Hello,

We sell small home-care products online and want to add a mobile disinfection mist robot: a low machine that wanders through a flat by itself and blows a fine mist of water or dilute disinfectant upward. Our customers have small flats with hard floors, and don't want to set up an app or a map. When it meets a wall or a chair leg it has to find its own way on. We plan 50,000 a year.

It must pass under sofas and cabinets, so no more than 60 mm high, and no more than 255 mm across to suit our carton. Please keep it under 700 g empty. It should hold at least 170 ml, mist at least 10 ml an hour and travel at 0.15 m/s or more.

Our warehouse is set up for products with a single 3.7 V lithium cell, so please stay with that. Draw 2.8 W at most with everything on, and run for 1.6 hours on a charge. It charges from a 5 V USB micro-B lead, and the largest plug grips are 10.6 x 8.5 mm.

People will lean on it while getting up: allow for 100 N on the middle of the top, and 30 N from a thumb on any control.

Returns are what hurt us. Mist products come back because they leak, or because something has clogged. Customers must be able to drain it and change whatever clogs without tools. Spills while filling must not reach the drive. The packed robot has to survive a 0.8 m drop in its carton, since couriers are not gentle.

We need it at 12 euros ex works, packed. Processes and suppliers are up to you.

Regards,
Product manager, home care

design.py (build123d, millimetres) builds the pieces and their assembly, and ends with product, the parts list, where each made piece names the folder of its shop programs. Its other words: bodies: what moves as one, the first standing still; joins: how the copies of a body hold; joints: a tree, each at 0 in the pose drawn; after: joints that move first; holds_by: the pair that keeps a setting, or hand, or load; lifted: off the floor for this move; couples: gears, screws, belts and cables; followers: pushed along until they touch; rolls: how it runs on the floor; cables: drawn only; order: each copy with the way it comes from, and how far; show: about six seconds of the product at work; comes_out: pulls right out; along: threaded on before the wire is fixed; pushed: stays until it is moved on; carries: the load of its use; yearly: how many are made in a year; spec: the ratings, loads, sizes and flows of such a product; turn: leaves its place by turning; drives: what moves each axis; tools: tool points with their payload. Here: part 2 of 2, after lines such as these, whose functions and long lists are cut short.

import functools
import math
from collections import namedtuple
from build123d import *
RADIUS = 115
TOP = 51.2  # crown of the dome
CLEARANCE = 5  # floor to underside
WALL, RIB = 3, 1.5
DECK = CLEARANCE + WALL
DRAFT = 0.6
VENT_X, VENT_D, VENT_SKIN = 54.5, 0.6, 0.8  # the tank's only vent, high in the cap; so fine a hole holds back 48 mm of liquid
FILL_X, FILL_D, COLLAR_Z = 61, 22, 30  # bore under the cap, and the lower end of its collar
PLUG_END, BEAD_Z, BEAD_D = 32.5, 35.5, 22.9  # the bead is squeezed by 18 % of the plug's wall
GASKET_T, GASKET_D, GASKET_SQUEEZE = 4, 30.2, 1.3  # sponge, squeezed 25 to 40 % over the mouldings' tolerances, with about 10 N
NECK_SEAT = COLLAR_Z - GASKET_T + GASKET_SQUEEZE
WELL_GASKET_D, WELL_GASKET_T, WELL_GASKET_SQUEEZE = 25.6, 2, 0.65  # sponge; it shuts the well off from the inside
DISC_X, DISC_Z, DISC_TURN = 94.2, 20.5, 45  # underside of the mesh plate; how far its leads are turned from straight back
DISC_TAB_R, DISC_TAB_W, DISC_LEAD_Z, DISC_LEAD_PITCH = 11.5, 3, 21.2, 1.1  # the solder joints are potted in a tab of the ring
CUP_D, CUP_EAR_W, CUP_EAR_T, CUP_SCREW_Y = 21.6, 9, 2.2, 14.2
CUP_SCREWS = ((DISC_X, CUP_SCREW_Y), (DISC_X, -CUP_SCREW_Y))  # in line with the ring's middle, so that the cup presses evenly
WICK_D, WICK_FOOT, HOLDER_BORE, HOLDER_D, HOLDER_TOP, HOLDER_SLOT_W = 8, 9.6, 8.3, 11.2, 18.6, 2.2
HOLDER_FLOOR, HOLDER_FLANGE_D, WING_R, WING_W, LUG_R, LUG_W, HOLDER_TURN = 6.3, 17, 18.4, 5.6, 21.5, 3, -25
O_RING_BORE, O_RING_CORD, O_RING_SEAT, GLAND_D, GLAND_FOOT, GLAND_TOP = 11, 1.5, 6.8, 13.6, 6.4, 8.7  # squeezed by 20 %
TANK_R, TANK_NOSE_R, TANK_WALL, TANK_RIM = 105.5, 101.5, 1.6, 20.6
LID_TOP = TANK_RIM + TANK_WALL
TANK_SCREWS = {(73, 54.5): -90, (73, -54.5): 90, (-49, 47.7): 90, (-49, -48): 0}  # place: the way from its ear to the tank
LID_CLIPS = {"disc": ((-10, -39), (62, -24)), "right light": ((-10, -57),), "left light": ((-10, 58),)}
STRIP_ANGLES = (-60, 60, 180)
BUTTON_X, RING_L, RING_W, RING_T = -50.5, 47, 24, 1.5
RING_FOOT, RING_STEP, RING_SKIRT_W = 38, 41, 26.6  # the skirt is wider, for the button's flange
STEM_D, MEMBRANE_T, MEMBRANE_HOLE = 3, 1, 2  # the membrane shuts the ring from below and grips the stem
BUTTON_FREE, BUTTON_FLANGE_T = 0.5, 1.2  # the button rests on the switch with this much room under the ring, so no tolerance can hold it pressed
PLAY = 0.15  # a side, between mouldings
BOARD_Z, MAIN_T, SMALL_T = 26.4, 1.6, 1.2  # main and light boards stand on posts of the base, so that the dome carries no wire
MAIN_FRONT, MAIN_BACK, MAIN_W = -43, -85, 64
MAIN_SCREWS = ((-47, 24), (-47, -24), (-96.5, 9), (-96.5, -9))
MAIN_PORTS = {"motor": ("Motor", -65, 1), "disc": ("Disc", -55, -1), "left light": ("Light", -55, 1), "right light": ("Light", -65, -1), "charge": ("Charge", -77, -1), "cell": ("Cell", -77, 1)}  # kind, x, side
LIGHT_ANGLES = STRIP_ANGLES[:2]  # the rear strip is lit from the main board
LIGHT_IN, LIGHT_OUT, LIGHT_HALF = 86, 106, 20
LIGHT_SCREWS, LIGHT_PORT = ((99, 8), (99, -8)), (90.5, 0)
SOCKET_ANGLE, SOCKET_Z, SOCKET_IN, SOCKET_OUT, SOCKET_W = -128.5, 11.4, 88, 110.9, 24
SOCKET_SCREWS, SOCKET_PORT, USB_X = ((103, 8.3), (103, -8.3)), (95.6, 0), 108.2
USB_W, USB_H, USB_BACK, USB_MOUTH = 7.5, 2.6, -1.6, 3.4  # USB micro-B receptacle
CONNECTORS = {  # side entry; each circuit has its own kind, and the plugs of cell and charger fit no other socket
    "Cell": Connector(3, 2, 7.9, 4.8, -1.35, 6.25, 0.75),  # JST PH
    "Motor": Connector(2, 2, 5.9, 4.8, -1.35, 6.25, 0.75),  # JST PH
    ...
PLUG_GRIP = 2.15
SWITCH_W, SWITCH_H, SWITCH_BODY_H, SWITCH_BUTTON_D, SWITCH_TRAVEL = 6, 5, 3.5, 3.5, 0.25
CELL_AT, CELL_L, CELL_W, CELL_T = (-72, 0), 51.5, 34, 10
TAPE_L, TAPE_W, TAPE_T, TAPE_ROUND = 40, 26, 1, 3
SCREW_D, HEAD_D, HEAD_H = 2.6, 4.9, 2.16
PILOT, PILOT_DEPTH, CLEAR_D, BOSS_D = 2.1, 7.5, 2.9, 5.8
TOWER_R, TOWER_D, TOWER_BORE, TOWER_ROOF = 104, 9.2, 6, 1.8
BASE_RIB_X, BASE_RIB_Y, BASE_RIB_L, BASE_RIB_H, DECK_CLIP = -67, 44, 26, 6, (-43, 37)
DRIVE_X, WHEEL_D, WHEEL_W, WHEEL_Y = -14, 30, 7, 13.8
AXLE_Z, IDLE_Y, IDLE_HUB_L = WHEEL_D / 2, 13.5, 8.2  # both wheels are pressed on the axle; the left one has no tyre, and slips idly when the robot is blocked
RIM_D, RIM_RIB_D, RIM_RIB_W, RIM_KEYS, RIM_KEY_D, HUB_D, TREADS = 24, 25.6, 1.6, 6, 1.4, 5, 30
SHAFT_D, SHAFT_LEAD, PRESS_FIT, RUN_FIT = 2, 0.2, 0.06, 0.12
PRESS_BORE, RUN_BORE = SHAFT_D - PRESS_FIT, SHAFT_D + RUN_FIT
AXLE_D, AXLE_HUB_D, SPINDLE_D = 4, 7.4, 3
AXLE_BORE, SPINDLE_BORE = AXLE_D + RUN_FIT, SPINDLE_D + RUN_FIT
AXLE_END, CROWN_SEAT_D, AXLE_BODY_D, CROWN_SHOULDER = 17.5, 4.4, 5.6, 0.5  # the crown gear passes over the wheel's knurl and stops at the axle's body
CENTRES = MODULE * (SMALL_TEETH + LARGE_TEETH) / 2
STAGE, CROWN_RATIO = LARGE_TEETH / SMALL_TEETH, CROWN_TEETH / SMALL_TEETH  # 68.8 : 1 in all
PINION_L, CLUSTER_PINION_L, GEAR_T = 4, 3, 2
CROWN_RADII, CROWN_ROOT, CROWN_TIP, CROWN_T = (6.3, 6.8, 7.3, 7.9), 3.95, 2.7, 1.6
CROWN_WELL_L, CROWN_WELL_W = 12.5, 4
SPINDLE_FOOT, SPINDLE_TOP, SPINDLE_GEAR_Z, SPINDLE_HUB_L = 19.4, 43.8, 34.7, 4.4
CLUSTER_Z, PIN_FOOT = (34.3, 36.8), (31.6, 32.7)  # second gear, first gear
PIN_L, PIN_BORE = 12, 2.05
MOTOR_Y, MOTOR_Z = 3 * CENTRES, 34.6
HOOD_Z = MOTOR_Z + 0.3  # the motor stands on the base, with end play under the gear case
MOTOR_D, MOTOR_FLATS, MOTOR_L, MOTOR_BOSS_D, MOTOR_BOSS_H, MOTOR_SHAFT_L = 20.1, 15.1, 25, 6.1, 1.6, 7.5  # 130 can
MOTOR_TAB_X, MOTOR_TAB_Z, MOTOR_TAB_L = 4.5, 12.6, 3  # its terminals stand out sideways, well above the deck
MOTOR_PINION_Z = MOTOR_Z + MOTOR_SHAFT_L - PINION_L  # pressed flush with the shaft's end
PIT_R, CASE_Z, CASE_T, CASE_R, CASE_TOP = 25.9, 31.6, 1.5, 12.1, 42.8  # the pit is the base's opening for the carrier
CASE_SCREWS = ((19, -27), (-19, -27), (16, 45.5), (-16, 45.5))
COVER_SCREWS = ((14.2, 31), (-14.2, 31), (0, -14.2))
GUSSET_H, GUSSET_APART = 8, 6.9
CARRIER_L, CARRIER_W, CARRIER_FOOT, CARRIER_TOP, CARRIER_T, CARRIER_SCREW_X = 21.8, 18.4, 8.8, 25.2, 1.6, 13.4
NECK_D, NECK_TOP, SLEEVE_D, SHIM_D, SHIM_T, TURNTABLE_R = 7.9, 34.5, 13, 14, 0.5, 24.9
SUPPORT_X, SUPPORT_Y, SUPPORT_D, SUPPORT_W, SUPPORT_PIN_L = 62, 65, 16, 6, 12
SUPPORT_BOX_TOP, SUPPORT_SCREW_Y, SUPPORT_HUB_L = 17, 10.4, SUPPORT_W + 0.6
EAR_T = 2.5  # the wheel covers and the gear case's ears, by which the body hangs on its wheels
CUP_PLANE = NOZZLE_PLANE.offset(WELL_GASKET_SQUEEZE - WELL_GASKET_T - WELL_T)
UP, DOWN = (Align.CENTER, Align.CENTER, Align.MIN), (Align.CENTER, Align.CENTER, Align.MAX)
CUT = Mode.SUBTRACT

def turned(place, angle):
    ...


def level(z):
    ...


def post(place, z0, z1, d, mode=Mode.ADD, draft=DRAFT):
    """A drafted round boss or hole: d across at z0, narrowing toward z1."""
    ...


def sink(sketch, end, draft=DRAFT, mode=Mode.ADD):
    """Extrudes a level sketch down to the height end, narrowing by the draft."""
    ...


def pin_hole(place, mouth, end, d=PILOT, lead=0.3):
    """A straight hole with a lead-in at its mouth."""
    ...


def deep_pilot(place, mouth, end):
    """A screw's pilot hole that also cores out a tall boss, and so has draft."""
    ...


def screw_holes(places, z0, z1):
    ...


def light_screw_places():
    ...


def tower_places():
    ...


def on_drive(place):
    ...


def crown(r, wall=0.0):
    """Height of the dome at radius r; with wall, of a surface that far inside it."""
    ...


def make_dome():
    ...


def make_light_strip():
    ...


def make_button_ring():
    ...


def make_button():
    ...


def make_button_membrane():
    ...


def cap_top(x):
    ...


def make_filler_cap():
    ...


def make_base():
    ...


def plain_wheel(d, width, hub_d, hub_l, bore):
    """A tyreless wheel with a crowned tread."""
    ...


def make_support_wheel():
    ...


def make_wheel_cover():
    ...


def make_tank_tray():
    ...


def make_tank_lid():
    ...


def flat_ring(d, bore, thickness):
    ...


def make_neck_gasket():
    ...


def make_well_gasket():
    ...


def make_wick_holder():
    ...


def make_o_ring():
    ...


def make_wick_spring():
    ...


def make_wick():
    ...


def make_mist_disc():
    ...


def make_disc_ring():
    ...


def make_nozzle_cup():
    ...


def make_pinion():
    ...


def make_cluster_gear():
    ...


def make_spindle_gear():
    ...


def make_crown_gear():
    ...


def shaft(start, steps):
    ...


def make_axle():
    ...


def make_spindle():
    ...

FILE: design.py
def make_drive_wheel():
    r, half, hub, end = RIM_D / 2, WHEEL_W / 2, WHEEL_Y - CARRIER_W / 2 - 0.2, AXLE_END - WHEEL_Y
    with BuildPart() as wheel:
        with BuildSketch(Plane.XZ):
            rim = [(AXLE_HUB_D / 2, 0.8), (r - 1.6, 0.8), (r - 1.5, half), (r - 0.4, half), (r, half - 0.4), (r, RIM_RIB_W / 2), (RIM_RIB_D / 2, RIM_RIB_W / 2 - 0.3)]
            Polygon((0, -hub), (AXLE_HUB_D / 2 - 0.1, -hub), *[(x, -z) for x, z in rim], *reversed(rim), (AXLE_HUB_D / 2 - 0.1, end + 1), (0, end + 1), align=None)
        revolve()
        with PolarLocations(r, RIM_KEYS):  # keys drive the tyre
            Cylinder(RIM_KEY_D / 2, WHEEL_W - 1)
        pin_hole((0, 0), -hub, end, AXLE_D - PRESS_FIT)  # the axle stops on its floor
    return wheel.part


def make_idle_wheel():
    bore, end = AXLE_D - PRESS_FIT, AXLE_END - IDLE_Y
    blank = plain_wheel(WHEEL_D, WHEEL_W, AXLE_HUB_D, IDLE_HUB_L, bore)
    with BuildPart() as wheel:
        add(blank)
        post((0, 0), 0, end + 1, AXLE_HUB_D - 1)  # closes the hub
        pin_hole((0, 0), -IDLE_HUB_L / 2, end, bore)  # the axle stops on its floor
    return wheel.part


def make_tyre():
    bore, half = RIM_D / 2 - 0.04, WHEEL_W / 2
    with BuildPart() as tyre:
        with BuildSketch(Plane.XZ) as section:
            side = [(RIM_RIB_D / 2, RIM_RIB_W / 2 - 0.2), (bore, RIM_RIB_W / 2 + 0.15), (bore, half), (WHEEL_D / 2, half)]
            Polygon(*[(x, -z) for x, z in side], *reversed(side), align=None)
            fillet(section.vertices().group_by(Axis.X)[-1], 1)
        revolve()
        with PolarLocations(RIM_D / 2, RIM_KEYS):
            Cylinder(RIM_KEY_D / 2 + 0.03, WHEEL_W, mode=CUT)
        with PolarLocations(WHEEL_D / 2 + 0.1, TREADS):
            Cylinder(0.5, WHEEL_W, mode=CUT)
    return tyre.part


def axle_slots():
    top = AXLE_BORE / 2
    with BuildPart() as slots:
        with BuildSketch(Plane.XZ):
            with BuildLine():
                Polyline((-top, AXLE_Z), (-top - 0.2, CARRIER_FOOT), (top + 0.2, CARRIER_FOOT), (top, AXLE_Z))
                ThreePointArc((top, AXLE_Z), (0, AXLE_Z + top), (-top, AXLE_Z))
            make_face()
        extrude(amount=CARRIER_W / 2 + 1, both=True)
    return slots.part


def make_carrier():
    with BuildPart() as carrier:
        with BuildSketch(level(CARRIER_FOOT)):
            RectangleRounded(CARRIER_L, CARRIER_W, 2.4)
        extrude(amount=CARRIER_TOP - CARRIER_FOOT, taper=DRAFT)
        with BuildSketch(level(CARRIER_FOOT)):
            SlotCenterToCenter(2 * CARRIER_SCREW_X, BOSS_D - 0.2)
        extrude(amount=PILOT_DEPTH + RIB, taper=DRAFT)
        with BuildSketch(level(CARRIER_FOOT)):
            RectangleRounded(CARRIER_L - 2 * CARRIER_T, CARRIER_W - 2 * CARRIER_T, 0.8)
        extrude(amount=CARRIER_TOP - CARRIER_T - CARRIER_FOOT, taper=DRAFT, mode=CUT)
        post((0, 0), CARRIER_TOP, NECK_TOP, NECK_D)  # neck and sleeve have the same draft, and so the same play all along
        chamfer(carrier.faces().sort_by(Axis.Z)[-1].edges(), 0.3)
        pin_hole((0, 0), CARRIER_TOP - CARRIER_T, CARRIER_TOP, SPINDLE_BORE)  # the spindle runs here and in the gear cover, free of the neck's tilt
        post((0, 0), NECK_TOP, CARRIER_TOP, SPINDLE_BORE + 0.25, CUT)
        add(axle_slots(), mode=CUT)
        for x in (CARRIER_SCREW_X, -CARRIER_SCREW_X):
            pin_hole((x, 0), CARRIER_FOOT, CARRIER_FOOT + PILOT_DEPTH)
    return carrier.part


def make_turntable():
    under = CARRIER_FOOT - CARRIER_T
    with BuildPart() as plate:
        post((0, 0), CARRIER_FOOT, CLEARANCE, 2 * TURNTABLE_R, draft=1)
        post((0, 0), CLEARANCE, under, 2 * TURNTABLE_R - 2.8, CUT, 1)
        with BuildSketch(level(CARRIER_FOOT)):
            with GridLocations(1, 2 * WHEEL_Y, 1, 2):
                RectangleRounded(WHEEL_D - 1.4, WHEEL_W + 1.6, 1)
        extrude(amount=-CARRIER_T, mode=CUT)
        for grow, top, foot, mode in ((1.2, under, CLEARANCE + 0.2, Mode.ADD), (0, CARRIER_FOOT, CLEARANCE + 1.4, CUT)):  # closed well for the crown gear
            with BuildSketch(Plane((0, -CROWN_ROOT - 0.3, top)), mode=Mode.PRIVATE) as well:
                RectangleRounded(CROWN_WELL_L + 2 * grow, CROWN_WELL_W + 2 * grow, 0.5 + grow)
            sink(well.sketch, foot, 2, mode)
        with BuildSketch(level(CARRIER_FOOT)):  # tongues close the axle's bearings
            with GridLocations(1, CARRIER_W - CARRIER_T - 0.1, 1, 2):
                Rectangle(AXLE_BORE + 0.1, CARRIER_T - 0.1)
        extrude(amount=AXLE_Z - AXLE_BORE / 2 - 0.2 - CARRIER_FOOT, taper=1.5)
        screw_holes([(CARRIER_SCREW_X, 0), (-CARRIER_SCREW_X, 0)], CARRIER_FOOT, under)
    return plate.part


def housing_outline(r):
    with Locations((0, MOTOR_Y / 2)):
        SlotCenterToCenter(MOTOR_Y, 2 * r, rotation=90)


def make_gear_case():
    floor, flat, sleeve_foot = CASE_Z + CASE_T, MOTOR_Y - MOTOR_FLATS / 2 - PLAY, CARRIER_TOP + SHIM_T
    with BuildPart() as case:
        with BuildSketch(level(CASE_Z)):  # roof of the pit
            Circle(PIT_R + RIB)
            RectangleRounded(40, MOTOR_Y + 13, 4, align=(Align.CENTER, Align.MIN))
            for place in CASE_SCREWS[:2]:
                SlotCenterPoint(Vector(place) * 0.8, place, 9.4)
        extrude(amount=CASE_T)
        with BuildSketch(level(CASE_Z)):  # spigot in the pit
            Circle(PIT_R - 0.4)
            Circle(PIT_R - 1.7, mode=CUT)
        extrude(amount=-1.5)
        chamfer(case.faces().sort_by(Axis.Z)[0].outer_wire().edges(), 0.4)
        with BuildSketch(level(floor)):
            housing_outline(CASE_R)
        extrude(amount=CASE_TOP - floor, taper=DRAFT)
        for place in COVER_SCREWS:
            post(place, floor, CASE_TOP, BOSS_D)
        for place in CASE_SCREWS:
            post(place, floor, CASE_Z + EAR_T, 7.4, draft=2)
        for x, y in CASE_SCREWS:  # twin gussets carry the body's weight out past each screw
            centre = MOTOR_Y if y > 0 else 0
            reach, angle = math.hypot(x, y - centre), math.degrees(math.atan2(y - centre, x))
            for side in (1, -1):
                for z, end, thick in ((floor, reach + 1.5, 1.6), (floor + GUSSET_H, CASE_R + (reach - CASE_R) / 3, 1.4)):
                    with BuildSketch(Plane((0, centre, z)).rotated((0, 0, angle))):
                        with Locations((CASE_R - 3, side * GUSSET_APART / 2)):
                            Rectangle(end - CASE_R + 3, thick, align=(Align.MIN, Align.CENTER))
                loft(ruled=True)
        with BuildSketch(level(CASE_TOP), mode=Mode.PRIVATE) as inside:
            housing_outline(CASE_R - CASE_T)
        sink(inside.sketch, floor, mode=CUT)
        with BuildSketch(level(floor)):  # hood over the motor
            housing_outline(CASE_R - 1)
            with Locations((0, flat - CASE_T)):
                Rectangle(40, 60, align=(Align.CENTER, Align.MAX), mode=CUT)
        extrude(amount=HOOD_Z + CASE_T - floor)
        with BuildSketch(level(CASE_Z)):
            with Locations((0, MOTOR_Y)):
                Circle(MOTOR_D / 2 + PLAY)
            with Locations((0, flat)):
                Rectangle(40, 60, align=(Align.CENTER, Align.MAX), mode=CUT)
        extrude(amount=HOOD_Z - CASE_Z, taper=1, mode=CUT)
        pin_hole((0, MOTOR_Y), HOOD_Z, HOOD_Z + CASE_T, MOTOR_BOSS_D + 0.15)

        # Sleeve for the carrier's neck, and seats for the two pins
        post((0, 0), CASE_Z, sleeve_foot, SLEEVE_D)
        post((0, 0), floor, NECK_TOP - 0.1, NECK_D + 3.2)
        post((0, 0), CARRIER_TOP, NECK_TOP, NECK_D + RUN_FIT, CUT)
        pin_hole((0, 0), sleeve_foot, sleeve_foot + 0.4, NECK_D, 0.35)
        post((0, CENTRES), CASE_Z, PIN_FOOT[0] - 1.1, 4.8)
        with BuildSketch(level(floor)):
            with Locations((0, 2 * CENTRES + 0.8)):
                SlotCenterToCenter(1.6, 5.2, rotation=90)
        extrude(amount=HOOD_Z + CASE_T - floor, taper=1)
        for k, foot in enumerate((floor, HOOD_Z + CASE_T)):  # thrust bosses, inside the pinions' roots; the first gear's teeth run 0.4 over the hood
            post((0, (k + 1) * CENTRES), foot, CLUSTER_Z[k] - 0.1, 4.8)
        for k in (0, 1):
            pin_hole((0, (k + 1) * CENTRES), CLUSTER_Z[k] - 0.1, PIN_FOOT[k], PIN_BORE, 0.2)
        for place in COVER_SCREWS:
            add(deep_pilot(place, CASE_TOP, floor), mode=CUT)
        screw_holes(CASE_SCREWS, CASE_Z, CASE_Z + EAR_T)
    return case.part


def make_gear_cover():
    top = CASE_TOP + CASE_T
    with BuildPart() as cover:
        with BuildSketch(level(CASE_TOP)):
            housing_outline(CASE_R - 0.1)
            with Locations((0, COVER_SCREWS[0][1])):
                SlotCenterToCenter(2 * COVER_SCREWS[0][0], 7)
            SlotCenterPoint(Vector(COVER_SCREWS[2]) / 2, COVER_SCREWS[2], 7)
        extrude(amount=CASE_T)
        feet = [SPINDLE_GEAR_Z + SPINDLE_HUB_L + 0.5, *(z + CLUSTER_PINION_L + GEAR_T + 0.25 for z in CLUSTER_Z)]
        for k, foot in enumerate(feet):  # upper bearings, which also keep the gears down
            post((0, k * CENTRES), CASE_TOP, foot, 4.6, draft=1)
        pin_hole((0, 0), feet[0], top, RUN_BORE)
        for k, pin_foot in enumerate(PIN_FOOT, 1):  # blind seats trap the pins
            post((0, k * CENTRES), top, pin_foot + PIN_L + 1.2, 4.6, draft=1)
            pin_hole((0, k * CENTRES), feet[k], pin_foot + PIN_L + 0.1, PIN_BORE)
        pin_hole((0, MOTOR_Y), CASE_TOP, top, 3.2)
        screw_holes(COVER_SCREWS, CASE_TOP, top)
    return cover.part


# ================================================================ Boards
def pole_places(kind):
    """Across a connector, from pole 1 on."""
    size = CONNECTORS[kind]
    return [(0, (k - (size.poles - 1) / 2) * size.pitch) for k in range(size.poles)]


def port_holes(kind, place, angle):
    with Locations([Vector(place) + Vector(turned(pole, angle)) for pole in pole_places(kind)]):
        Circle(CONNECTORS[kind].drill / 2, mode=CUT)


def main_port(name):
    """Kind, place and direction of a socket on one of the main board's sides."""
    kind, x, side = MAIN_PORTS[name]
    return kind, (x, side * (MAIN_W / 2 - CONNECTORS[kind].mouth)), side * 90


def lit_outline(half, way):
    """A board with these corners to each side, whose outer edge is an arc under a light strip."""
    half = [(way * math.sqrt(LIGHT_OUT**2 - LIGHT_HALF**2), LIGHT_HALF), *half]
    corners = half + [(x, -y) for x, y in reversed(half)]
    return Face(Wire([*Wire.make_polygon(corners[::way], close=False).edges(), Edge.make_three_point_arc(corners[-1], (way * LIGHT_OUT, 0), corners[0])]))


def make_main_board():
    with BuildPart() as board:
        with BuildSketch() as plan:
            add(lit_outline([(MAIN_BACK, MAIN_W / 2), (MAIN_FRONT, MAIN_W / 2)], -1))
            fillet(plan.vertices().group_by(Axis.X)[-1], 1)
            with Locations(*MAIN_SCREWS):
                Circle(CLEAR_D / 2, mode=CUT)
            for name in MAIN_PORTS:
                port_holes(*main_port(name))
        extrude(amount=MAIN_T)
    return board.part


def make_light_board():
    with BuildPart() as board:
        with BuildSketch():
            add(lit_outline([(LIGHT_OUT - 10, LIGHT_HALF), (LIGHT_IN, 8)], 1))
            with Locations(*LIGHT_SCREWS):
                Circle(CLEAR_D / 2, mode=CUT)
            port_holes("Light", LIGHT_PORT, 180)
        extrude(amount=SMALL_T)
    return board.part


def socket_outline():
    half = [(SOCKET_OUT, USB_W / 2 + 1.3), (SOCKET_OUT - 5, SOCKET_W / 2), (SOCKET_IN, SOCKET_W / 2)]
    return half + [(x, -y) for x, y in reversed(half)]


def make_socket_board():
    with BuildPart() as board:
        with BuildSketch():
            Polygon(*socket_outline(), align=None)
            with Locations(*SOCKET_SCREWS):
                Circle(CLEAR_D / 2, mode=CUT)
            port_holes("Charge", SOCKET_PORT, 180)
        extrude(amount=SMALL_T)
    return board.part


def make_cell_tape():
    with BuildPart() as tape:
        with BuildSketch():
            RectangleRounded(TAPE_L, TAPE_W, TAPE_ROUND)
        extrude(amount=TAPE_T)
    return tape.part


# ================================================================ Bought parts
def screw(length):
    with BuildPart() as part:
        with BuildSketch(Plane.XZ):
            Polygon((0, -length), (0.25, -length), (SCREW_D / 2, 0.8 * SCREW_D - length), (SCREW_D / 2, 0), (HEAD_D / 2, 0), (HEAD_D / 2, 1.25), (1.65, HEAD_H), (0, HEAD_H), align=None)
        revolve()
        with BuildSketch(level(HEAD_H)):
            Rectangle(2.6, 0.6)
            Rectangle(0.6, 2.6)
        extrude(amount=-1.2, mode=CUT)
    return part.part


def make_screw():
    return screw(8)


def make_short_screw():
    return screw(6.5)


def make_gear_pin():
    return shaft(0, [(SHAFT_D, PIN_L)])


def make_wheel_pin():
    return shaft(0, [(SHAFT_D, SUPPORT_PIN_L)])


def make_thrust_washer():
    return flat_ring(SHIM_D, 8.06, SHIM_T)


def make_motor():
    with BuildPart() as motor:
        for inset, top, length in ((0, 0, MOTOR_L - 5), (1, 5 - MOTOR_L, 5)):  # can, end cap
            with BuildSketch(level(top)):
                Circle((MOTOR_D - inset) / 2)
                Rectangle(MOTOR_D + 1, MOTOR_FLATS - inset, mode=Mode.INTERSECT)
            extrude(amount=-length)
        fillet(motor.faces().sort_by(Axis.Z)[-1].edges(), 0.9)
        Cylinder(MOTOR_BOSS_D / 2, MOTOR_BOSS_H, align=UP)
        Cylinder(SHAFT_D / 2 + 0.02, 2 * MOTOR_BOSS_H + 2, mode=CUT)
        with Locations((0, 0, -MOTOR_L)):
            Cylinder(MOTOR_BOSS_D / 2, 1.5, align=DOWN)  # rear bearing
        with Locations((0, (MOTOR_FLATS - 1) / 2, MOTOR_TAB_Z - MOTOR_Z)):  # terminals
            with GridLocations(2 * MOTOR_TAB_X, 1, 2, 1):
                Box(0.4, MOTOR_TAB_L, 2, align=(Align.CENTER, Align.MIN, Align.CENTER))
    return motor.part


def make_motor_shaft():
    with BuildPart() as rod:
        with Locations((0, 0, MOTOR_SHAFT_L)):
            Cylinder(SHAFT_D / 2, MOTOR_SHAFT_L + MOTOR_BOSS_H + 0.9, align=DOWN)
        chamfer(rod.edges().group_by(Axis.Z)[-1], SHAFT_LEAD)
    return rod.part


def make_cell():
    with BuildPart() as cell:
        with Locations((-2.25, 0, 0)):
            Box(CELL_L - 4.5, CELL_W, CELL_T, align=UP)
        fillet(cell.edges().filter_by(Axis.X), 0.3 * CELL_T)
    return cell.part


def make_cell_protection():
    with BuildPart() as board:
        with Locations((CELL_L / 2 - 2.25, 0, CELL_T / 2)):
            Box(4.5, CELL_W - 1.5, 3.6)
        fillet(board.faces().sort_by(Axis.X)[-1].edges(), 0.5)
    return board.part


def make_switch():
    with BuildPart() as body:
        Box(SWITCH_W, SWITCH_W, SWITCH_BODY_H, align=UP)
        with GridLocations(7.4, 4.5, 2, 2):
            Box(1.6, 0.7, 0.3, align=UP)
        with Locations((0, 0, SWITCH_BODY_H)):
            Cylinder(SWITCH_BUTTON_D / 2 + 0.1, 2 * (0.8 + SWITCH_TRAVEL), mode=CUT)
    return body.part


def make_switch_plunger():
    with BuildPart() as plunger:
        with Locations((0, 0, SWITCH_H)):
            Cylinder(SWITCH_BUTTON_D / 2, SWITCH_H - SWITCH_BODY_H + 0.8, align=DOWN)
        chamfer(plunger.faces().sort_by(Axis.Z)[-1].edges(), 0.15)
    return plunger.part


def plug_nose(size, grip=0.0):
    """The part of a plug that enters its socket, with its key on top."""
    with BuildPart() as nose:
        with BuildSketch(Plane.YZ.offset(1.4)):
            with Locations((0, size.height / 2 - 0.1)):
                Rectangle(size.width - 1.2 + grip, size.height - 1.4)
            with Locations((0, size.height - 0.5)):
                Rectangle(1.4, 1)
        extrude(amount=size.mouth - 1.4)
    return nose.part


def lead_socket(kind):
    size = CONNECTORS[kind]
    with BuildPart() as socket:
        with Locations((size.back, 0, 0)):
            Box(size.mouth - size.back, size.width, size.height, align=(Align.MIN, Align.CENTER, Align.MIN))
        add(plug_nose(size), mode=CUT)
        with Locations(pole_places(kind)):
            Box(0.65 * size.drill, 0.65 * size.drill, 3, align=DOWN)
    return socket.part


def lead_plug(kind):
    size = CONNECTORS[kind]
    with BuildPart() as plug:
        add(plug_nose(size, grip=0.04))
        with Locations((size.mouth, 0, 0.3)):
            Box(PLUG_GRIP, size.width - 0.1, size.height - 0.3, align=(Align.MIN, Align.CENTER, Align.MIN))
    return plug.part


def make_cell_socket():
    return lead_socket("Cell")


def make_cell_plug():
    return lead_plug("Cell")


def make_motor_socket():
    return lead_socket("Motor")


def make_motor_plug():
    return lead_plug("Motor")


def make_charge_socket():
    return lead_socket("Charge")


def make_charge_plug():
    return lead_plug("Charge")


def make_disc_socket():
    return lead_socket("Disc")


def make_disc_plug():
    return lead_plug("Disc")


def make_light_socket():
    return lead_socket("Light")


def make_light_plug():
    return lead_plug("Light")


def make_usb_socket():
    with BuildPart() as socket:
        with BuildSketch(Plane.YZ.offset(USB_BACK)):
            half = [(2.6, 0), (USB_W / 2, 1), (USB_W / 2, USB_H)]
            Polygon(*half, *[(-y, z) for y, z in reversed(half)], align=None)
        extrude(amount=USB_MOUTH - USB_BACK)
        with BuildSketch(Plane.YZ.offset(USB_MOUTH)):  # micro-B mouth, 6.9 x 1.85, with its tongue
            half = [(2.5, 0.4), (3.45, 1.2), (3.45, 2.25)]
            Polygon(*half, *[(-y, z) for y, z in reversed(half)], align=None)
            with Locations((0, 1.7)):
                Rectangle(5, 0.6, mode=CUT)
        extrude(amount=-3.5, mode=CUT)
    return socket.part


# ================================================================ Places
def at(place, z, angle=0):
    return Location((*place, z), (0, 0, angle))


def from_below(place, z):
    return Location((*place, z), (180, 0, 0))


def across(x, y, z, side=1):
    """Lays a piece's axis along y."""
    return Location((x, y, z), (-90 * side, 0, 0))


LIGHTS = [Rot(0, 0, angle) * Pos(0, 0, BOARD_Z) for angle in LIGHT_ANGLES]
SOCKET = Rot(0, 0, SOCKET_ANGLE) * Pos(0, 0, SOCKET_Z)
CELL = at(CELL_AT, DECK + TAPE_T, 90)
DISC = at((DISC_X, 0), DISC_Z, DISC_TURN)
PORTS = {  # kind, place, board
    **{name: (kind, at(place, BOARD_Z + MAIN_T, angle), "Main board-1") for name in MAIN_PORTS for kind, place, angle in [main_port(name)]},
    "right light board": ("Light", LIGHTS[0] * at(LIGHT_PORT, SMALL_T, 180), "Light board-1"),
    "left light board": ("Light", LIGHTS[1] * at(LIGHT_PORT, SMALL_T, 180), "Light board-2"),
    "socket board": ("Charge", SOCKET * at(SOCKET_PORT, SMALL_T, 180), "Socket board-1"),
}
SCREW_GROUPS = {
    "turntable": [from_below((DRIVE_X + x, 0), CARRIER_FOOT - CARRIER_T) for x in (CARRIER_SCREW_X, -CARRIER_SCREW_X)],
    "gear cover": [at(on_drive(place), CASE_TOP + CASE_T) for place in COVER_SCREWS],
    "gear case": [at(on_drive(place), CASE_Z + EAR_T) for place in CASE_SCREWS],
    "wheel covers": [at((SUPPORT_X, y + dy), SUPPORT_BOX_TOP + EAR_T) for y in (SUPPORT_Y, -SUPPORT_Y) for dy in (SUPPORT_SCREW_Y, -SUPPORT_SCREW_Y)],
    "cup": [at(place, LID_TOP + CUP_EAR_T) for place in CUP_SCREWS],
    "tank": [at(place, LID_TOP) for place in TANK_SCREWS],
    "main board": [at(place, BOARD_Z + MAIN_T) for place in MAIN_SCREWS],
    "light boards": [at(place, BOARD_Z + SMALL_T) for place in light_screw_places()],
    "dome": [from_below(place, top - TOWER_ROOF) for place, top in tower_places()],
}


def at_ports(kind, piece):
    return [place * piece for its_kind, place, _ in PORTS.values() if its_kind == kind]


if __name__ == "__main__":
    strip, light_board, pinion, cluster, gear_pin = make_light_strip(), make_light_board(), make_pinion(), make_cluster_gear(), make_gear_pin()
    support_wheel, wheel_pin, wheel_cover, long_screw, short_screw = make_support_wheel(), make_wheel_pin(), make_wheel_cover(), make_screw(), make_short_screw()
    assembly = Compound(children=[
        Location() * make_base(),  # Base-1
        Location() * make_dome(),  # Dome-1
        *[Rot(0, 0, angle) * strip for angle in STRIP_ANGLES],  # Light strip
        Location() * make_button_ring(),  # Button ring-1
        Location() * make_button(),  # Button-1
        at((BUTTON_X, 0), RING_FOOT - MEMBRANE_T) * make_button_membrane(),  # Button membrane-1
        Location() * make_filler_cap(),  # Filler cap-1
        Location() * make_tank_tray(),  # Tank tray-1
        Location() * make_tank_lid(),  # Tank lid-1
        at((FILL_X, 0), NECK_SEAT - GASKET_SQUEEZE / 2) * make_neck_gasket(),  # Neck gasket-1
        at((DISC_X, 0), 0) * make_wick_holder(),  # Wick holder-1
        at((DISC_X, 0), O_RING_SEAT + O_RING_CORD / 2) * make_o_ring(),  # O-ring-1
        at((DISC_X, 0), HOLDER_FLOOR) * make_wick_spring(),  # Wick spring-1
        at((DISC_X, 0), WICK_FOOT) * make_wick(),  # Wick-1
        DISC * make_mist_disc(),  # Mist disc-1
        DISC * make_disc_ring(),  # Disc ring-1
        Location() * make_nozzle_cup(),  # Nozzle cup-1
        CUP_PLANE.offset(-WELL_GASKET_SQUEEZE).location * make_well_gasket(),  # Well gasket-1
        at((DRIVE_X, 0), 0) * make_gear_case(),  # Gear case-1
        at((DRIVE_X, 0), 0) * make_gear_cover(),  # Gear cover-1
        at((DRIVE_X, MOTOR_Y), MOTOR_Z) * make_motor(),  # Motor-1
        at((DRIVE_X, MOTOR_Y), MOTOR_Z) * make_motor_shaft(),  # Motor shaft-1
        at((DRIVE_X, MOTOR_Y), MOTOR_PINION_Z) * pinion,  # Pinion-1
        at((DRIVE_X, 0), SPINDLE_FOOT + PINION_L) * Rot(0, 180, 0) * pinion,  # Pinion-2
        *[at((DRIVE_X, (k + 1) * CENTRES), CLUSTER_Z[k]) * cluster for k in (1, 0)],  # Cluster gear
        *[at((DRIVE_X, (k + 1) * CENTRES), PIN_FOOT[k]) * gear_pin for k in (1, 0)],  # Gear pin
        at((DRIVE_X, 0), SPINDLE_GEAR_Z) * make_spindle_gear(),  # Spindle gear-1
        at((DRIVE_X, 0), 0) * make_spindle(),  # Spindle-1
        at((DRIVE_X, 0), CARRIER_TOP) * make_thrust_washer(),  # Thrust washer-1
        at((DRIVE_X, 0), 0) * make_carrier(),  # Carrier-1
        at((DRIVE_X, 0), 0) * make_turntable(),  # Turntable-1
        across(DRIVE_X, 0, AXLE_Z) * make_axle(),  # Axle-1
        across(DRIVE_X, 0, AXLE_Z) * make_crown_gear(),  # Crown gear-1
        across(DRIVE_X, -WHEEL_Y, AXLE_Z, -1) * make_drive_wheel(),  # Drive wheel-1
        across(DRIVE_X, -WHEEL_Y, AXLE_Z, -1) * make_tyre(),  # Tyre-1
        across(DRIVE_X, IDLE_Y, AXLE_Z) * make_idle_wheel(),  # Idle wheel-1
        *[across(SUPPORT_X, side * SUPPORT_Y, SUPPORT_D / 2) * support_wheel for side in (1, -1)],  # Support wheel
        *[across(SUPPORT_X, side * SUPPORT_Y - SUPPORT_PIN_L / 2, SUPPORT_D / 2) * wheel_pin for side in (1, -1)],  # Wheel pin
        *[at((SUPPORT_X, side * SUPPORT_Y), SUPPORT_BOX_TOP) * wheel_cover for side in (1, -1)],  # Wheel cover
        at(CELL_AT, DECK, 90) * make_cell_tape(),  # Cell tape-1
        CELL * make_cell(),  # Cell-1
        CELL * make_cell_protection(),  # Cell protection-1
        at((0, 0), BOARD_Z) * make_main_board(),  # Main board-1
        at((BUTTON_X, 0), BOARD_Z + MAIN_T) * make_switch(),  # Switch-1
        at((BUTTON_X, 0), BOARD_Z + MAIN_T) * make_switch_plunger(),  # Switch plunger-1
        *[place * light_board for place in LIGHTS],  # Light board
        SOCKET * make_socket_board(),  # Socket board-1
        SOCKET * from_below((USB_X, 0), 0) * make_usb_socket(),  # USB socket-1
        *at_ports("Cell", make_cell_socket()),  # Cell socket
        *at_ports("Cell", make_cell_plug()),  # Cell plug
        *at_ports("Motor", make_motor_socket()),  # Motor socket
        *at_ports("Motor", make_motor_plug()),  # Motor plug
        *at_ports("Charge", make_charge_socket()),  # Charge socket
        *at_ports("Charge", make_charge_plug()),  # Charge plug
        *at_ports("Disc", make_disc_socket()),  # Disc socket
        *at_ports("Disc", make_disc_plug()),  # Disc plug
        *at_ports("Light", make_light_socket()),  # Light socket
        *at_ports("Light", make_light_plug()),  # Light plug
        *[place * long_screw for group in SCREW_GROUPS.values() for place in group],  # Screw
        *[SOCKET * at(place, SMALL_T) * short_screw for place in SOCKET_SCREWS],  # Short screw
    ])


# ================================================================ Wiring
def port_copy(name, half):
    """The name of a port's socket or plug."""
    kind = PORTS[name][0]
    return f"{kind} {half}-{[other for other in PORTS if PORTS[other][0] == kind].index(name) + 1}"


def plug_end(name):
    """Where the wires leave a plug, which way."""
    kind, place, _ = PORTS[name]
    size, plane = CONNECTORS[kind], Plane(place)
    return plane.from_local_coords((size.mouth + PLUG_GRIP, 0, size.height / 2)), plane.x_dir, (size.poles - 1) * size.pitch


def lead(name, way, end, heading, spread, d, colours=("red", "black")):
    """Wires side by side from a socket of the main board."""
    start, leaving, poles = plug_end(name)
    points = [start, *map(Vector, way), Vector(end)]
    ways = [leaving, *(((b - a).normalized() + (c - b).normalized()).normalized() for a, b, c in zip(points, points[1:], points[2:])), Vector(heading)]
    across_way = [Vector(-leaving.Y, leaving.X, 0)]
    for w in ways[1:]:  # the band keeps its side, also where it doubles back
        side = Vector(-w.Y, w.X, 0).normalized()
        across_way.append(side if side.dot(across_way[-1]) >= 0 else -side)
    last = len(colours) - 1
    apart = [poles, *[last * (d + 0.05)] * len(way), spread]
    return [
        {"d": d, "finish": f"{colour} plastic", "through": [["frame", list(p + side * (gap * (0.5 - k / last))), list(w)] for p, w, side, gap in zip(points, ways, across_way, apart)]}
        for k, colour in enumerate(colours)
    ]


def lead_to_plug(name, way, far, d):
    end, leaving, spread = plug_end(far)
    return lead(name, way, end, -leaving, spread, d)


def through_clip(place, z):
    return [(place[0] + dx, place[1], z) for dx in (-5, 0, 5)]


def motor_lead():
    """The pair parts behind the motor, one wire to each terminal."""
    tab = MOTOR_Y + (MOTOR_FLATS - 1) / 2 + MOTOR_TAB_L
    black, red = lead("motor", [(-64.5, 39, 28), (-62.5, 41, 21), (-59, 39.5, 14), (-53.5, 37.5, 9.8), *through_clip(DECK_CLIP, DECK + 0.7), (-31, 37.8, 10), (-26.5, 40.8, 11.6)],
                      (-24.2, 44, MOTOR_TAB_Z), (0.5, 0.87, 0), 1.05, 1, ("black", "red"))
    red["through"].append(["frame", [DRIVE_X - MOTOR_TAB_X - 0.2, tab - 1, MOTOR_TAB_Z], [1, 0, 0]])
    black["through"] += [["frame", [DRIVE_X - 5, tab + 1.7, MOTOR_TAB_Z], [1, 0.2, 0]], ["frame", [DRIVE_X, tab + 2.2, MOTOR_TAB_Z], [1, 0, 0]], ["frame", [DRIVE_X + MOTOR_TAB_X, tab, MOTOR_TAB_Z], [0.6, -0.8, 0]]]
    return [red, black]


def disc_lead():
    plane = Plane(DISC)
    on_tab = [plane.from_local_coords((-r, 0, z - DISC_Z)) for r, z in ((20, ON_LID + 0.2), (16, ON_LID - 0.1), (DISC_TAB_R, DISC_LEAD_Z))]
    first, second = (through_clip(place, ON_LID) for place in LID_CLIPS["disc"])
    return lead("disc", [(-53, -39.5, 29), (-46, -41.5, 27), (-30, -39.5, 23.5), *first, (20, -35, ON_LID), (42, -26.5, ON_LID), *second, (73.5, -21, ON_LID), *on_tab[:2]], on_tab[2], plane.x_dir, DISC_LEAD_PITCH, 0.8)


def screws(group):
    first = sum(len(SCREW_GROUPS[name]) for name in list(SCREW_GROUPS)[: list(SCREW_GROUPS).index(group)])
    return [f"Screw-{first + k + 1}" for k in range(len(SCREW_GROUPS[group]))]


def copies(name, *numbers):
    return [f"{name}-{n}" for n in numbers]


def put(names, way=(0, 0, 1), travel=40):
    return {"put": [names] if isinstance(names, str) else names, "from": list(way), "travel": travel}


def sockets_on(board):
    return put([port_copy(name, "socket") for name in PORTS if PORTS[name][2] == board], travel=10)


def plugs_in(*names):
    return [put(port_copy(name, "plug"), plug_end(name)[1], 8) for name in names]


def made(folder, material, finish):
    return {"folder": folder, "material": material, "finish": finish}


def connector(kind, header, plug):
    return {
        f"{kind} socket": {"bought": header, "material": "pa6", "finish": "#efe9d8 plastic", "grams": CONNECTOR_GRAMS[kind][0]},
        f"{kind} plug": {"bought": plug, "material": "pa6", "finish": "white plastic", "grams": CONNECTOR_GRAMS[kind][1]},
    }


def hinge(name, body, place, axis, on="frame"):
    return {"name": name, "type": "hinge", "on": on, "moves": body, "at": list(place), "axis": list(axis)}


Y, Z, BELOW = (0, 1, 0), (0, 0, 1), (0, 0, -1)
ON_LID = LID_TOP + 0.5
WHITE, BLACK, CYAN = "#f4f4f4 plastic", "#222222 plastic", "#30f0f0 plastic"

MOTOR = "small brushed DC motor 130, 3.7 V, 7500 rpm, 0.25 A, stall 0.8 A, with side terminals, knurled shaft and 100 nF capacitor"
CELL_UNIT = "lithium polymer pouch cell 103450, 3.7 V, 1800 mAh, with protection board, 10 k thermistor and three leads"
ATOMISER = "ultrasonic mesh atomiser disc 16 mm, 108 kHz, 1.5 W, in a 20 mm silicone ring, with potted leads"
SWITCH = "tactile switch 6 x 6 x 5, surface mount, 1.6 N"
CONNECTOR_GRAMS = {"Cell": (0.27, 0.2), "Motor": (0.2, 0.15), "Charge": (0.4, 0.25), "Disc": (0.07, 0.05), "Light": (0.09, 0.07)}

product = {
    "name": "Roaming disinfection mist robot",
    "yearly": 50000,
    "pieces": {
        "Base": made("base", "ABS", BLACK),
        "Dome": made("dome", "ABS", WHITE),
        "Light strip": made("light_strip", "PC", CYAN),
        "Button ring": made("button_ring", "PC", CYAN),
        "Button": made("button", "ABS", WHITE),
        "Button membrane": made("button_membrane", "foam", "white foam"),  # closed-cell and translucent: it also spreads the ring's light
        "Filler cap": made("filler_cap", "silicone", WHITE),
        "Tank tray": made("tank_tray", "ABS", "#dfe6ea plastic"),
        "Tank lid": made("tank_lid", "ABS", "#dfe6ea plastic"),
        "Neck gasket": made("neck_gasket", "foam", "light grey foam"),  # closed-cell silicone sponge
        "Wick holder": made("wick_holder", "PP", BLACK),
        "O-ring": {"bought": f"ORING {O_RING_BORE}x{O_RING_CORD}", "material": "rubber EPDM"},
        "Wick spring": made("wick_spring", "stainless steel 304", "stainless steel"),
        "Wick": {"bought": "cotton wick 8 mm, cut to length", "material": "felt", "finish": "white felt", "grams": 0.15},  # a rod of cotton fibre
        "Mist disc": {"bought": ATOMISER, "material": "stainless steel", "finish": "blackened steel", "grams": 0.9},  # a piezo ring on a plate with 5 micron holes
        "Disc ring": {"bought": ATOMISER, "material": "silicone", "finish": "dark grey rubber", "grams": 0.6},
        "Nozzle cup": made("nozzle_cup", "ABS", "#b4b4b4 plastic"),
        "Well gasket": made("well_gasket", "foam", "light grey foam"),  # closed-cell silicone sponge
        "Gear case": made("gear_case", "ABS", "#55585c plastic"),
        "Gear cover": made("gear_cover", "acetal (POM)", WHITE),
        "Motor": {"bought": MOTOR, "material": "steel", "finish": "zinc steel", "grams": 16.6},
        "Motor shaft": {"bought": MOTOR, "material": "steel", "finish": "steel", "grams": 0.27},
        "Pinion": made("pinion", "PA6", "#e8dfc4 plastic"),
        "Cluster gear": made("cluster_gear", "acetal (POM)", WHITE),
        "Gear pin": {"bought": f"ISO2338 2x{PIN_L}"},
        "Spindle gear": made("spindle_gear", "PA6", "#e8dfc4 plastic"),
        "Spindle": made("spindle", "stainless steel 304", "stainless steel"),
        "Thrust washer": {"bought": "shim ring 8 x 14 x 0.5, steel, DIN 988", "material": "steel strip, cold rolled", "finish": "steel", "grams": 0.4},
        "Carrier": made("carrier", "acetal (POM)", BLACK),
        "Turntable": made("turntable", "ABS", BLACK),
        "Axle": made("axle", "stainless steel 304", "stainless steel"),
        "Crown gear": made("crown_gear", "acetal (POM)", WHITE),
        "Drive wheel": made("drive_wheel", "acetal (POM)", WHITE),
        "Tyre": made("tyre", "TPE", "dark grey rubber"),
        "Idle wheel": made("idle_wheel", "acetal (POM)", "#55585c plastic"),
        "Support wheel": made("support_wheel", "acetal (POM)", "#55585c plastic"),
        "Wheel pin": {"bought": f"ISO2338 2x{SUPPORT_PIN_L}"},
        "Wheel cover": made("wheel_cover", "ABS", BLACK),
        "Cell tape": made("cell_tape", "foam", "white foam"),
        "Cell": {"bought": CELL_UNIT, "material": "foil pouch, lithium polymer", "finish": "silver foil", "grams": 34},
        "Cell protection": {"bought": CELL_UNIT, "material": "circuit board under polyimide tape", "finish": "yellow tape", "grams": 0.85},
        "Main board": made("main_board", "FR4", "green"),
        "Switch": {"bought": SWITCH, "material": "pa6", "finish": "black plastic", "grams": 0.25},
        "Switch plunger": {"bought": SWITCH, "material": "pom", "finish": "grey plastic", "grams": 0.03},
        "Light board": made("light_board", "FR4", "green"),
        "Socket board": made("socket_board", "FR4", "green"),
        "USB socket": {"bought": "USB micro-B receptacle, 5 V, 1.8 A", "material": "steel", "finish": "steel", "grams": 0.3},
        **connector("Cell", "JST PH header S3B-PH-K, 3 poles, 2 A", "JST PH plug PHR-3 with crimped contacts, 2 A"),
        **connector("Motor", "JST PH header S2B-PH-K, 2 poles, 2 A", "JST PH plug PHR-2 with crimped contacts, 2 A"),
        **connector("Charge", "JST XH header S2B-XH-A-1, 2 poles, 3 A", "JST XH plug XHP-2 with crimped contacts, 3 A"),
        **connector("Disc", "Molex PicoBlade header 53048-0210, 2 poles, 1 A", "Molex PicoBlade plug 51021-0200 with crimped contacts, 1 A"),
        **connector("Light", "Molex PicoBlade header 53048-0310, 3 poles, 1 A", "Molex PicoBlade plug 51021-0300 with crimped contacts, 1 A"),
        "Screw": {"bought": "TAPPING 2.6x8"},
        "Short screw": {"bought": "TAPPING 2.6x6.5"},
    },
    "bodies": {
        "frame": ["Base-1"],
        "carrier": ["Carrier-1", "Turntable-1", *screws("turntable")],
        "axle": ["Axle-1", "Crown gear-1", "Drive wheel-1", "Tyre-1", "Idle wheel-1"],
        "spindle": ["Spindle-1", "Pinion-2", "Spindle gear-1"],
        "second gear": ["Cluster gear-2"],
        "first gear": ["Cluster gear-1"],
        "rotor": ["Motor shaft-1", "Pinion-1"],
        "left support": ["Support wheel-1"],
        "right support": ["Support wheel-2"],
        "button": ["Button-1"],
        "plunger": ["Switch plunger-1"],
        "cap": ["Filler cap-1"],
        "wick holder": ["Wick holder-1", "O-ring-1", "Wick spring-1", "Wick-1"],
    },
    "joins": [
        ["Tank lid-1", "Tank tray-1", "weld"],  # ultrasonic, on the tray's energy director
        ["Pinion-1", "Motor shaft-1", "press"],
        *([gear, "Spindle-1", "press"] for gear in ("Pinion-2", "Spindle gear-1")),
        *([wheel, "Axle-1", "press"] for wheel in ("Crown gear-1", "Drive wheel-1", "Idle wheel-1")),
        ["Tyre-1", "Drive wheel-1", "press"],  # stretched over the rim's rib and keys
        *([lens, "Dome-1", "glue"] for lens in (*copies("Light strip", 1, 2, 3), "Button ring-1")),  # solvent cement, all round the flange
        ["Button membrane-1", "Button ring-1", "glue"],  # self-adhesive
        ["Well gasket-1", "Dome-1", "glue"],  # self-adhesive
        ["Cell tape-1", "Base-1", "glue"],  # the tape's own adhesive, on both faces
        ["Cell-1", "Cell tape-1", "glue"],
        ["Cell protection-1", "Cell-1", "solder"],  # on the cell's tabs and taped down, as sold
        ["Switch-1", "Main board-1", "solder"],
        ["USB socket-1", "Socket board-1", "solder"],
        *([port_copy(name, "socket"), board, "solder"] for name, (_, _, board) in PORTS.items()),
        *([port_copy(name, "plug"), port_copy(name, "socket"), "press"] for name in PORTS),  # held by the plug's own detent, and pulled by hand
    ],
    "joints": [
        # The carrier has no motor of its own, and its neck and thrust washer are greased. The two wheels on one rigid axle hold its heading on the floor, and the body trails.
        # When the robot is held back, the bare wheel slips, and the tyre rolls round the swivel's axis and takes the carrier with it
        hinge("swivel", "carrier", (DRIVE_X, 0, CARRIER_TOP), Z),
        hinge("wheels", "axle", (DRIVE_X, 0, AXLE_Z), Y, on="carrier"),
        hinge("spindle", "spindle", (DRIVE_X, 0, CASE_Z), Z),
        hinge("second gear", "second gear", (DRIVE_X, CENTRES, CLUSTER_Z[0]), Z),
        hinge("first gear", "first gear", (DRIVE_X, 2 * CENTRES, CLUSTER_Z[1]), Z),
        hinge("rotor", "rotor", (DRIVE_X, MOTOR_Y, MOTOR_Z), Z),
        hinge("left support", "left support", (SUPPORT_X, SUPPORT_Y, SUPPORT_D / 2), Y),
        hinge("right support", "right support", (SUPPORT_X, -SUPPORT_Y, SUPPORT_D / 2), Y),
        {"name": "button", "type": "slide", "on": "frame", "moves": "button", "at": [BUTTON_X, 0, RING_STEP], "axis": list(BELOW), "range": [-BUTTON_FREE, SWITCH_TRAVEL]},
        {"name": "plunger", "type": "slide", "on": "frame", "moves": "plunger", "at": [BUTTON_X, 0, BOARD_Z + MAIN_T + SWITCH_H], "axis": list(BELOW), "range": [0, SWITCH_TRAVEL]},
        {"name": "cap", "type": "slide", "on": "frame", "moves": "cap", "at": [FILL_X, 0, BEAD_Z], "axis": list(Z), "range": [0, 25], "comes_out": True, "holds_by": ["Filler cap-1", "Dome-1"]},
        {"name": "holder", "type": "turn-slide", "on": "frame", "moves": "wick holder", "at": [DISC_X, 0, GLAND_TOP], "axis": list(BELOW), "range": {"turn": [0, -HOLDER_TURN], "slide": [0, 20]},
         "after": {"holder.turn": -HOLDER_TURN}, "comes_out": True, "lifted": True, "holds_by": ["O-ring-1", "Tank tray-1"]},
    ],
    "couples": [
        {"follows": "second gear", "drive": "spindle", "ratio": -STAGE, "between": ["Cluster gear-2", "Spindle gear-1"]},
        {"follows": "first gear", "drive": "second gear", "ratio": -STAGE, "between": ["Cluster gear-1", "Cluster gear-2"]},
        {"follows": "rotor", "drive": "first gear", "ratio": -STAGE, "between": ["Pinion-1", "Cluster gear-1"]},
    ],
    "followers": [
        # A gear mesh and a differential: the crown gear turns by 12 : 26 of what the spindle gains on the carrier
        {"joint": "wheels", "between": ["Crown gear-1", "Pinion-2"], "pushed": True},
        {"joint": "plunger", "between": ["Switch plunger-1", "Button-1"], "toward": -1},
    ],
    # 0.6 mN m running and 2.3 mN m stalled at the motor, through 31.8 : 1 at 75 %. The wheels turn at 109 rpm, 0.17 m/s. With a full tank the carrier swivels at 0.011 N m on the spindle.
    # The controller runs the motor up over 1.5 s, so that the carrier keeps its course at the start
    "drives": [{"joint": "spindle", "by": ["Motor-1", "Motor shaft-1"], "rated": 0.014, "peak": 0.054, "speed": 1410}],  # through it the one motor drives both wheels and swivel
    "tools": [{"on": "Tank tray-1", "at": [20, 1, 15], "payload_kg": 0.2}],
    "carries": [{"on": ["Tank tray-1"], "newtons": 2}],
    "rolls": {"along": [1, 0, 0], "wheels": [["wheels", "Tyre-1"], ["wheels", "Idle wheel-1"], ["left support", "Support wheel-1"], ["right support", "Support wheel-2"]], "driven_by": "wheels"},
    # VUSB: 5 V, 0.5 A from the USB socket, by the charge lead to the charger on the main board. The cell's thermistor, on the third wire of its lead, stops it under 0 and over 45 C.
    # VBAT: 3.7 V, 0.76 A (1.3 A stalled) from the cell and its protection board, by the cell lead and a 1.5 A fuse. It feeds the controller and five low-side switches:
    #   motor, 0.25 A (0.8 A stalled), by the motor lead; mist disc, 0.45 A through its step-up coil and a capacitor that keeps all DC off it, by the disc lead;
    #   three light strips, 16 mA each, the front two by their leads.
    # The controller pulses motor and mist to stay within 2.8 W, on a full cell and at a stall, and ends the run at 3.4 V.
    # The button is an input of the controller; its off state opens all five switches, and travel and mist stay off during a charge. Wires are 26 AWG (24 to the cell, 28 to disc and lights).
    # All leads lie in the base, and are plugged in open view before the dome goes on.
    "cables": [
        *motor_lead(),
        *disc_lead(),
        *lead_to_plug("right light", [(-63.5, -44, 29), (-55, -54, 27.5), (-34, -57, 24), *through_clip(*LID_CLIPS["right light"], ON_LID), (15, -57, 23.5), (30, -59.5, 26.5), (38, -66, 28.8)], "right light board", 0.8),
        *lead_to_plug("left light", [(-54.5, 44, 29), (-49, 54.5, 27.5), (-34, 58, 24), *through_clip(*LID_CLIPS["left light"], ON_LID), (15, 58, 23.5), (30, 60, 26.5), (38, 66, 28.8)], "left light board", 0.8),
        *lead_to_plug("charge", [(-76.5, -42, 29), (-72.5, -49, 23), (-64, -51.5, 18), (-55, -53, 16), (-50, -57.5, 15.7), (-50, -62.7, 15.7)], "socket board", 1),
        *lead("cell", [(-77, 39.5, 28.7), (-77, 42, 24), (-77, 41, 18.5), (-74, 34, 14.6)], (CELL_AT[0], CELL_AT[1] + CELL_L / 2, DECK + TAPE_T + CELL_T / 2), (0, -1, 0), 4, 1.2, ("yellow", "black", "red")),
    ],
    "order": [
        {"put": ["Base-1"]},
        {"group": "axle", "steps": [
            {"put": ["Axle-1"]},
            put("Crown gear-1", (0, -1, 0), 25),
            put("Drive wheel-1", (0, -1, 0), 15),
            put("Tyre-1", (0, -1, 0), 15),
            put("Idle wheel-1", Y, 15),
        ]},
        {"group": "spindle", "steps": [{"put": ["Spindle-1"]}, put("Pinion-2", BELOW, 10)]},
        {"group": "motor", "steps": [{"put": ["Motor-1", "Motor shaft-1"]}]},
        {"group": "drive", "steps": [
            {"put": ["Carrier-1"]},
            put("@spindle", BELOW),
            put("Thrust washer-1"),
            put("Gear case-1"),
            put("Spindle gear-1"),  # pressed down to its shoulder, against an anvil in the open carrier
            put("@axle", BELOW),
            put("Turntable-1", BELOW),
            put(screws("turntable"), BELOW, 20),
            put(copies("Gear pin", 1, 2)),
            put("Cluster gear-2"),
            put("Cluster gear-1"),
            put("@motor", BELOW),
            put("Pinion-1"),
            put("Gear cover-1"),
            put(screws("gear cover")),
        ]},
        put("@drive", travel=50),
        put(screws("gear case")),
        *({"group": f"support {n}", "steps": [{"put": [f"Support wheel-{n}"]}, put(f"Wheel pin-{n}", Y, 15)]} for n in (1, 2)),
        put("@support 1"),
        put("@support 2"),
        put(copies("Wheel cover", 1, 2)),
        put(screws("wheel covers")),
        {"group": "tank", "steps": [
            {"put": ["Tank tray-1"]},
            put("Tank lid-1"),
            put(["Mist disc-1", "Disc ring-1"]),
            put("Nozzle cup-1"),
            put(screws("cup")),
            put("Neck gasket-1"),
        ]},
        put("@tank", travel=50),
        put(screws("tank")),
        {"group": "socket board", "steps": [{"put": ["Socket board-1"]}, put("USB socket-1", BELOW, 10), sockets_on("Socket board-1"), *plugs_in("socket board")]},
        put("@socket board"),
        put(copies("Short screw", 1, 2)),
        put("Cell tape-1"),
        put(["Cell-1", "Cell protection-1"]),
        *({"group": f"light board {n}", "steps": [{"put": [f"Light board-{n}"]}, sockets_on(f"Light board-{n}")]} for n in (1, 2)),
        *(put(f"@light board {n}") for n in (1, 2)),
        put(screws("light boards")),
        {"group": "main board", "steps": [{"put": ["Main board-1"]}, put(["Switch-1", "Switch plunger-1"], travel=10), sockets_on("Main board-1")]},
        put("@main board"),
        put(screws("main board")),
        *plugs_in("right light board", "left light board", *MAIN_PORTS),  # the cell last
        {"group": "dome", "steps": [
            {"put": ["Dome-1"]},
            put(copies("Light strip", 1, 2, 3), BELOW),
            put("Button ring-1", BELOW),
            put("Button-1", BELOW),
            put("Button membrane-1", BELOW),
            put("Well gasket-1", BELOW),
        ]},
        put("@dome", travel=60),
        put(screws("dome"), BELOW),
        {"group": "wick holder", "steps": [{"put": ["Wick holder-1"]}, put("O-ring-1"), put("Wick spring-1"), put("Wick-1")]},
        {**put("@wick holder", BELOW), "turn": {"at": [DISC_X, 0, 0], "axis": list(Z), "angle": HOLDER_TURN}},
        put("Filler cap-1"),
    ],
    "show": [
        {"move": {"cap": 25}, "seconds": 0.7},
        {"move": {"cap": 0}, "seconds": 0.7},
        {"move": {"button": SWITCH_TRAVEL}, "seconds": 0.2},
        {"move": {"button": 0}, "light": True, "seconds": 0.2},
        {"move": {"spindle": 1080 * CROWN_RATIO}, "seconds": 1.7, "steady": True},
        {"move": {"spindle": 1080 * CROWN_RATIO + 360, "swivel": 360}, "seconds": 1.4, "steady": True},
        {"move": {"spindle": 1800 * CROWN_RATIO + 360}, "seconds": 1.1, "steady": True},
    ],
    "spec": {
        "size": [2 * RADIUS, 2 * RADIUS, 54],
        "grams": 615,
        "volts": 3.7,
        "watts": 2.8,
        "run_hours": 1.6,
        "flows": [
            {"of": "water", "bar": 0, "in": [FILL_X, 0, TANK_RIM + 3], "out": [DISC_X, 0, HOLDER_FLOOR + 1], "bore": 1},
            {"of": "air", "bar": 0, "in": [VENT_X, 0, cap_top(VENT_X) - VENT_SKIN / 2], "out": [FILL_X, 0, TANK_RIM + 3], "bore": 0.5},
        ],
        "loads": [  # a hand that leans on it, and a thumb on the button
            {"on": "Dome-1", "newtons": 100, "way": list(BELOW), "at": [0, 0, TOP]},
            {"on": "Button-1", "newtons": 30, "way": list(BELOW), "at": [BUTTON_X, 0, crown(-BUTTON_X)]},
        ],
    },
}
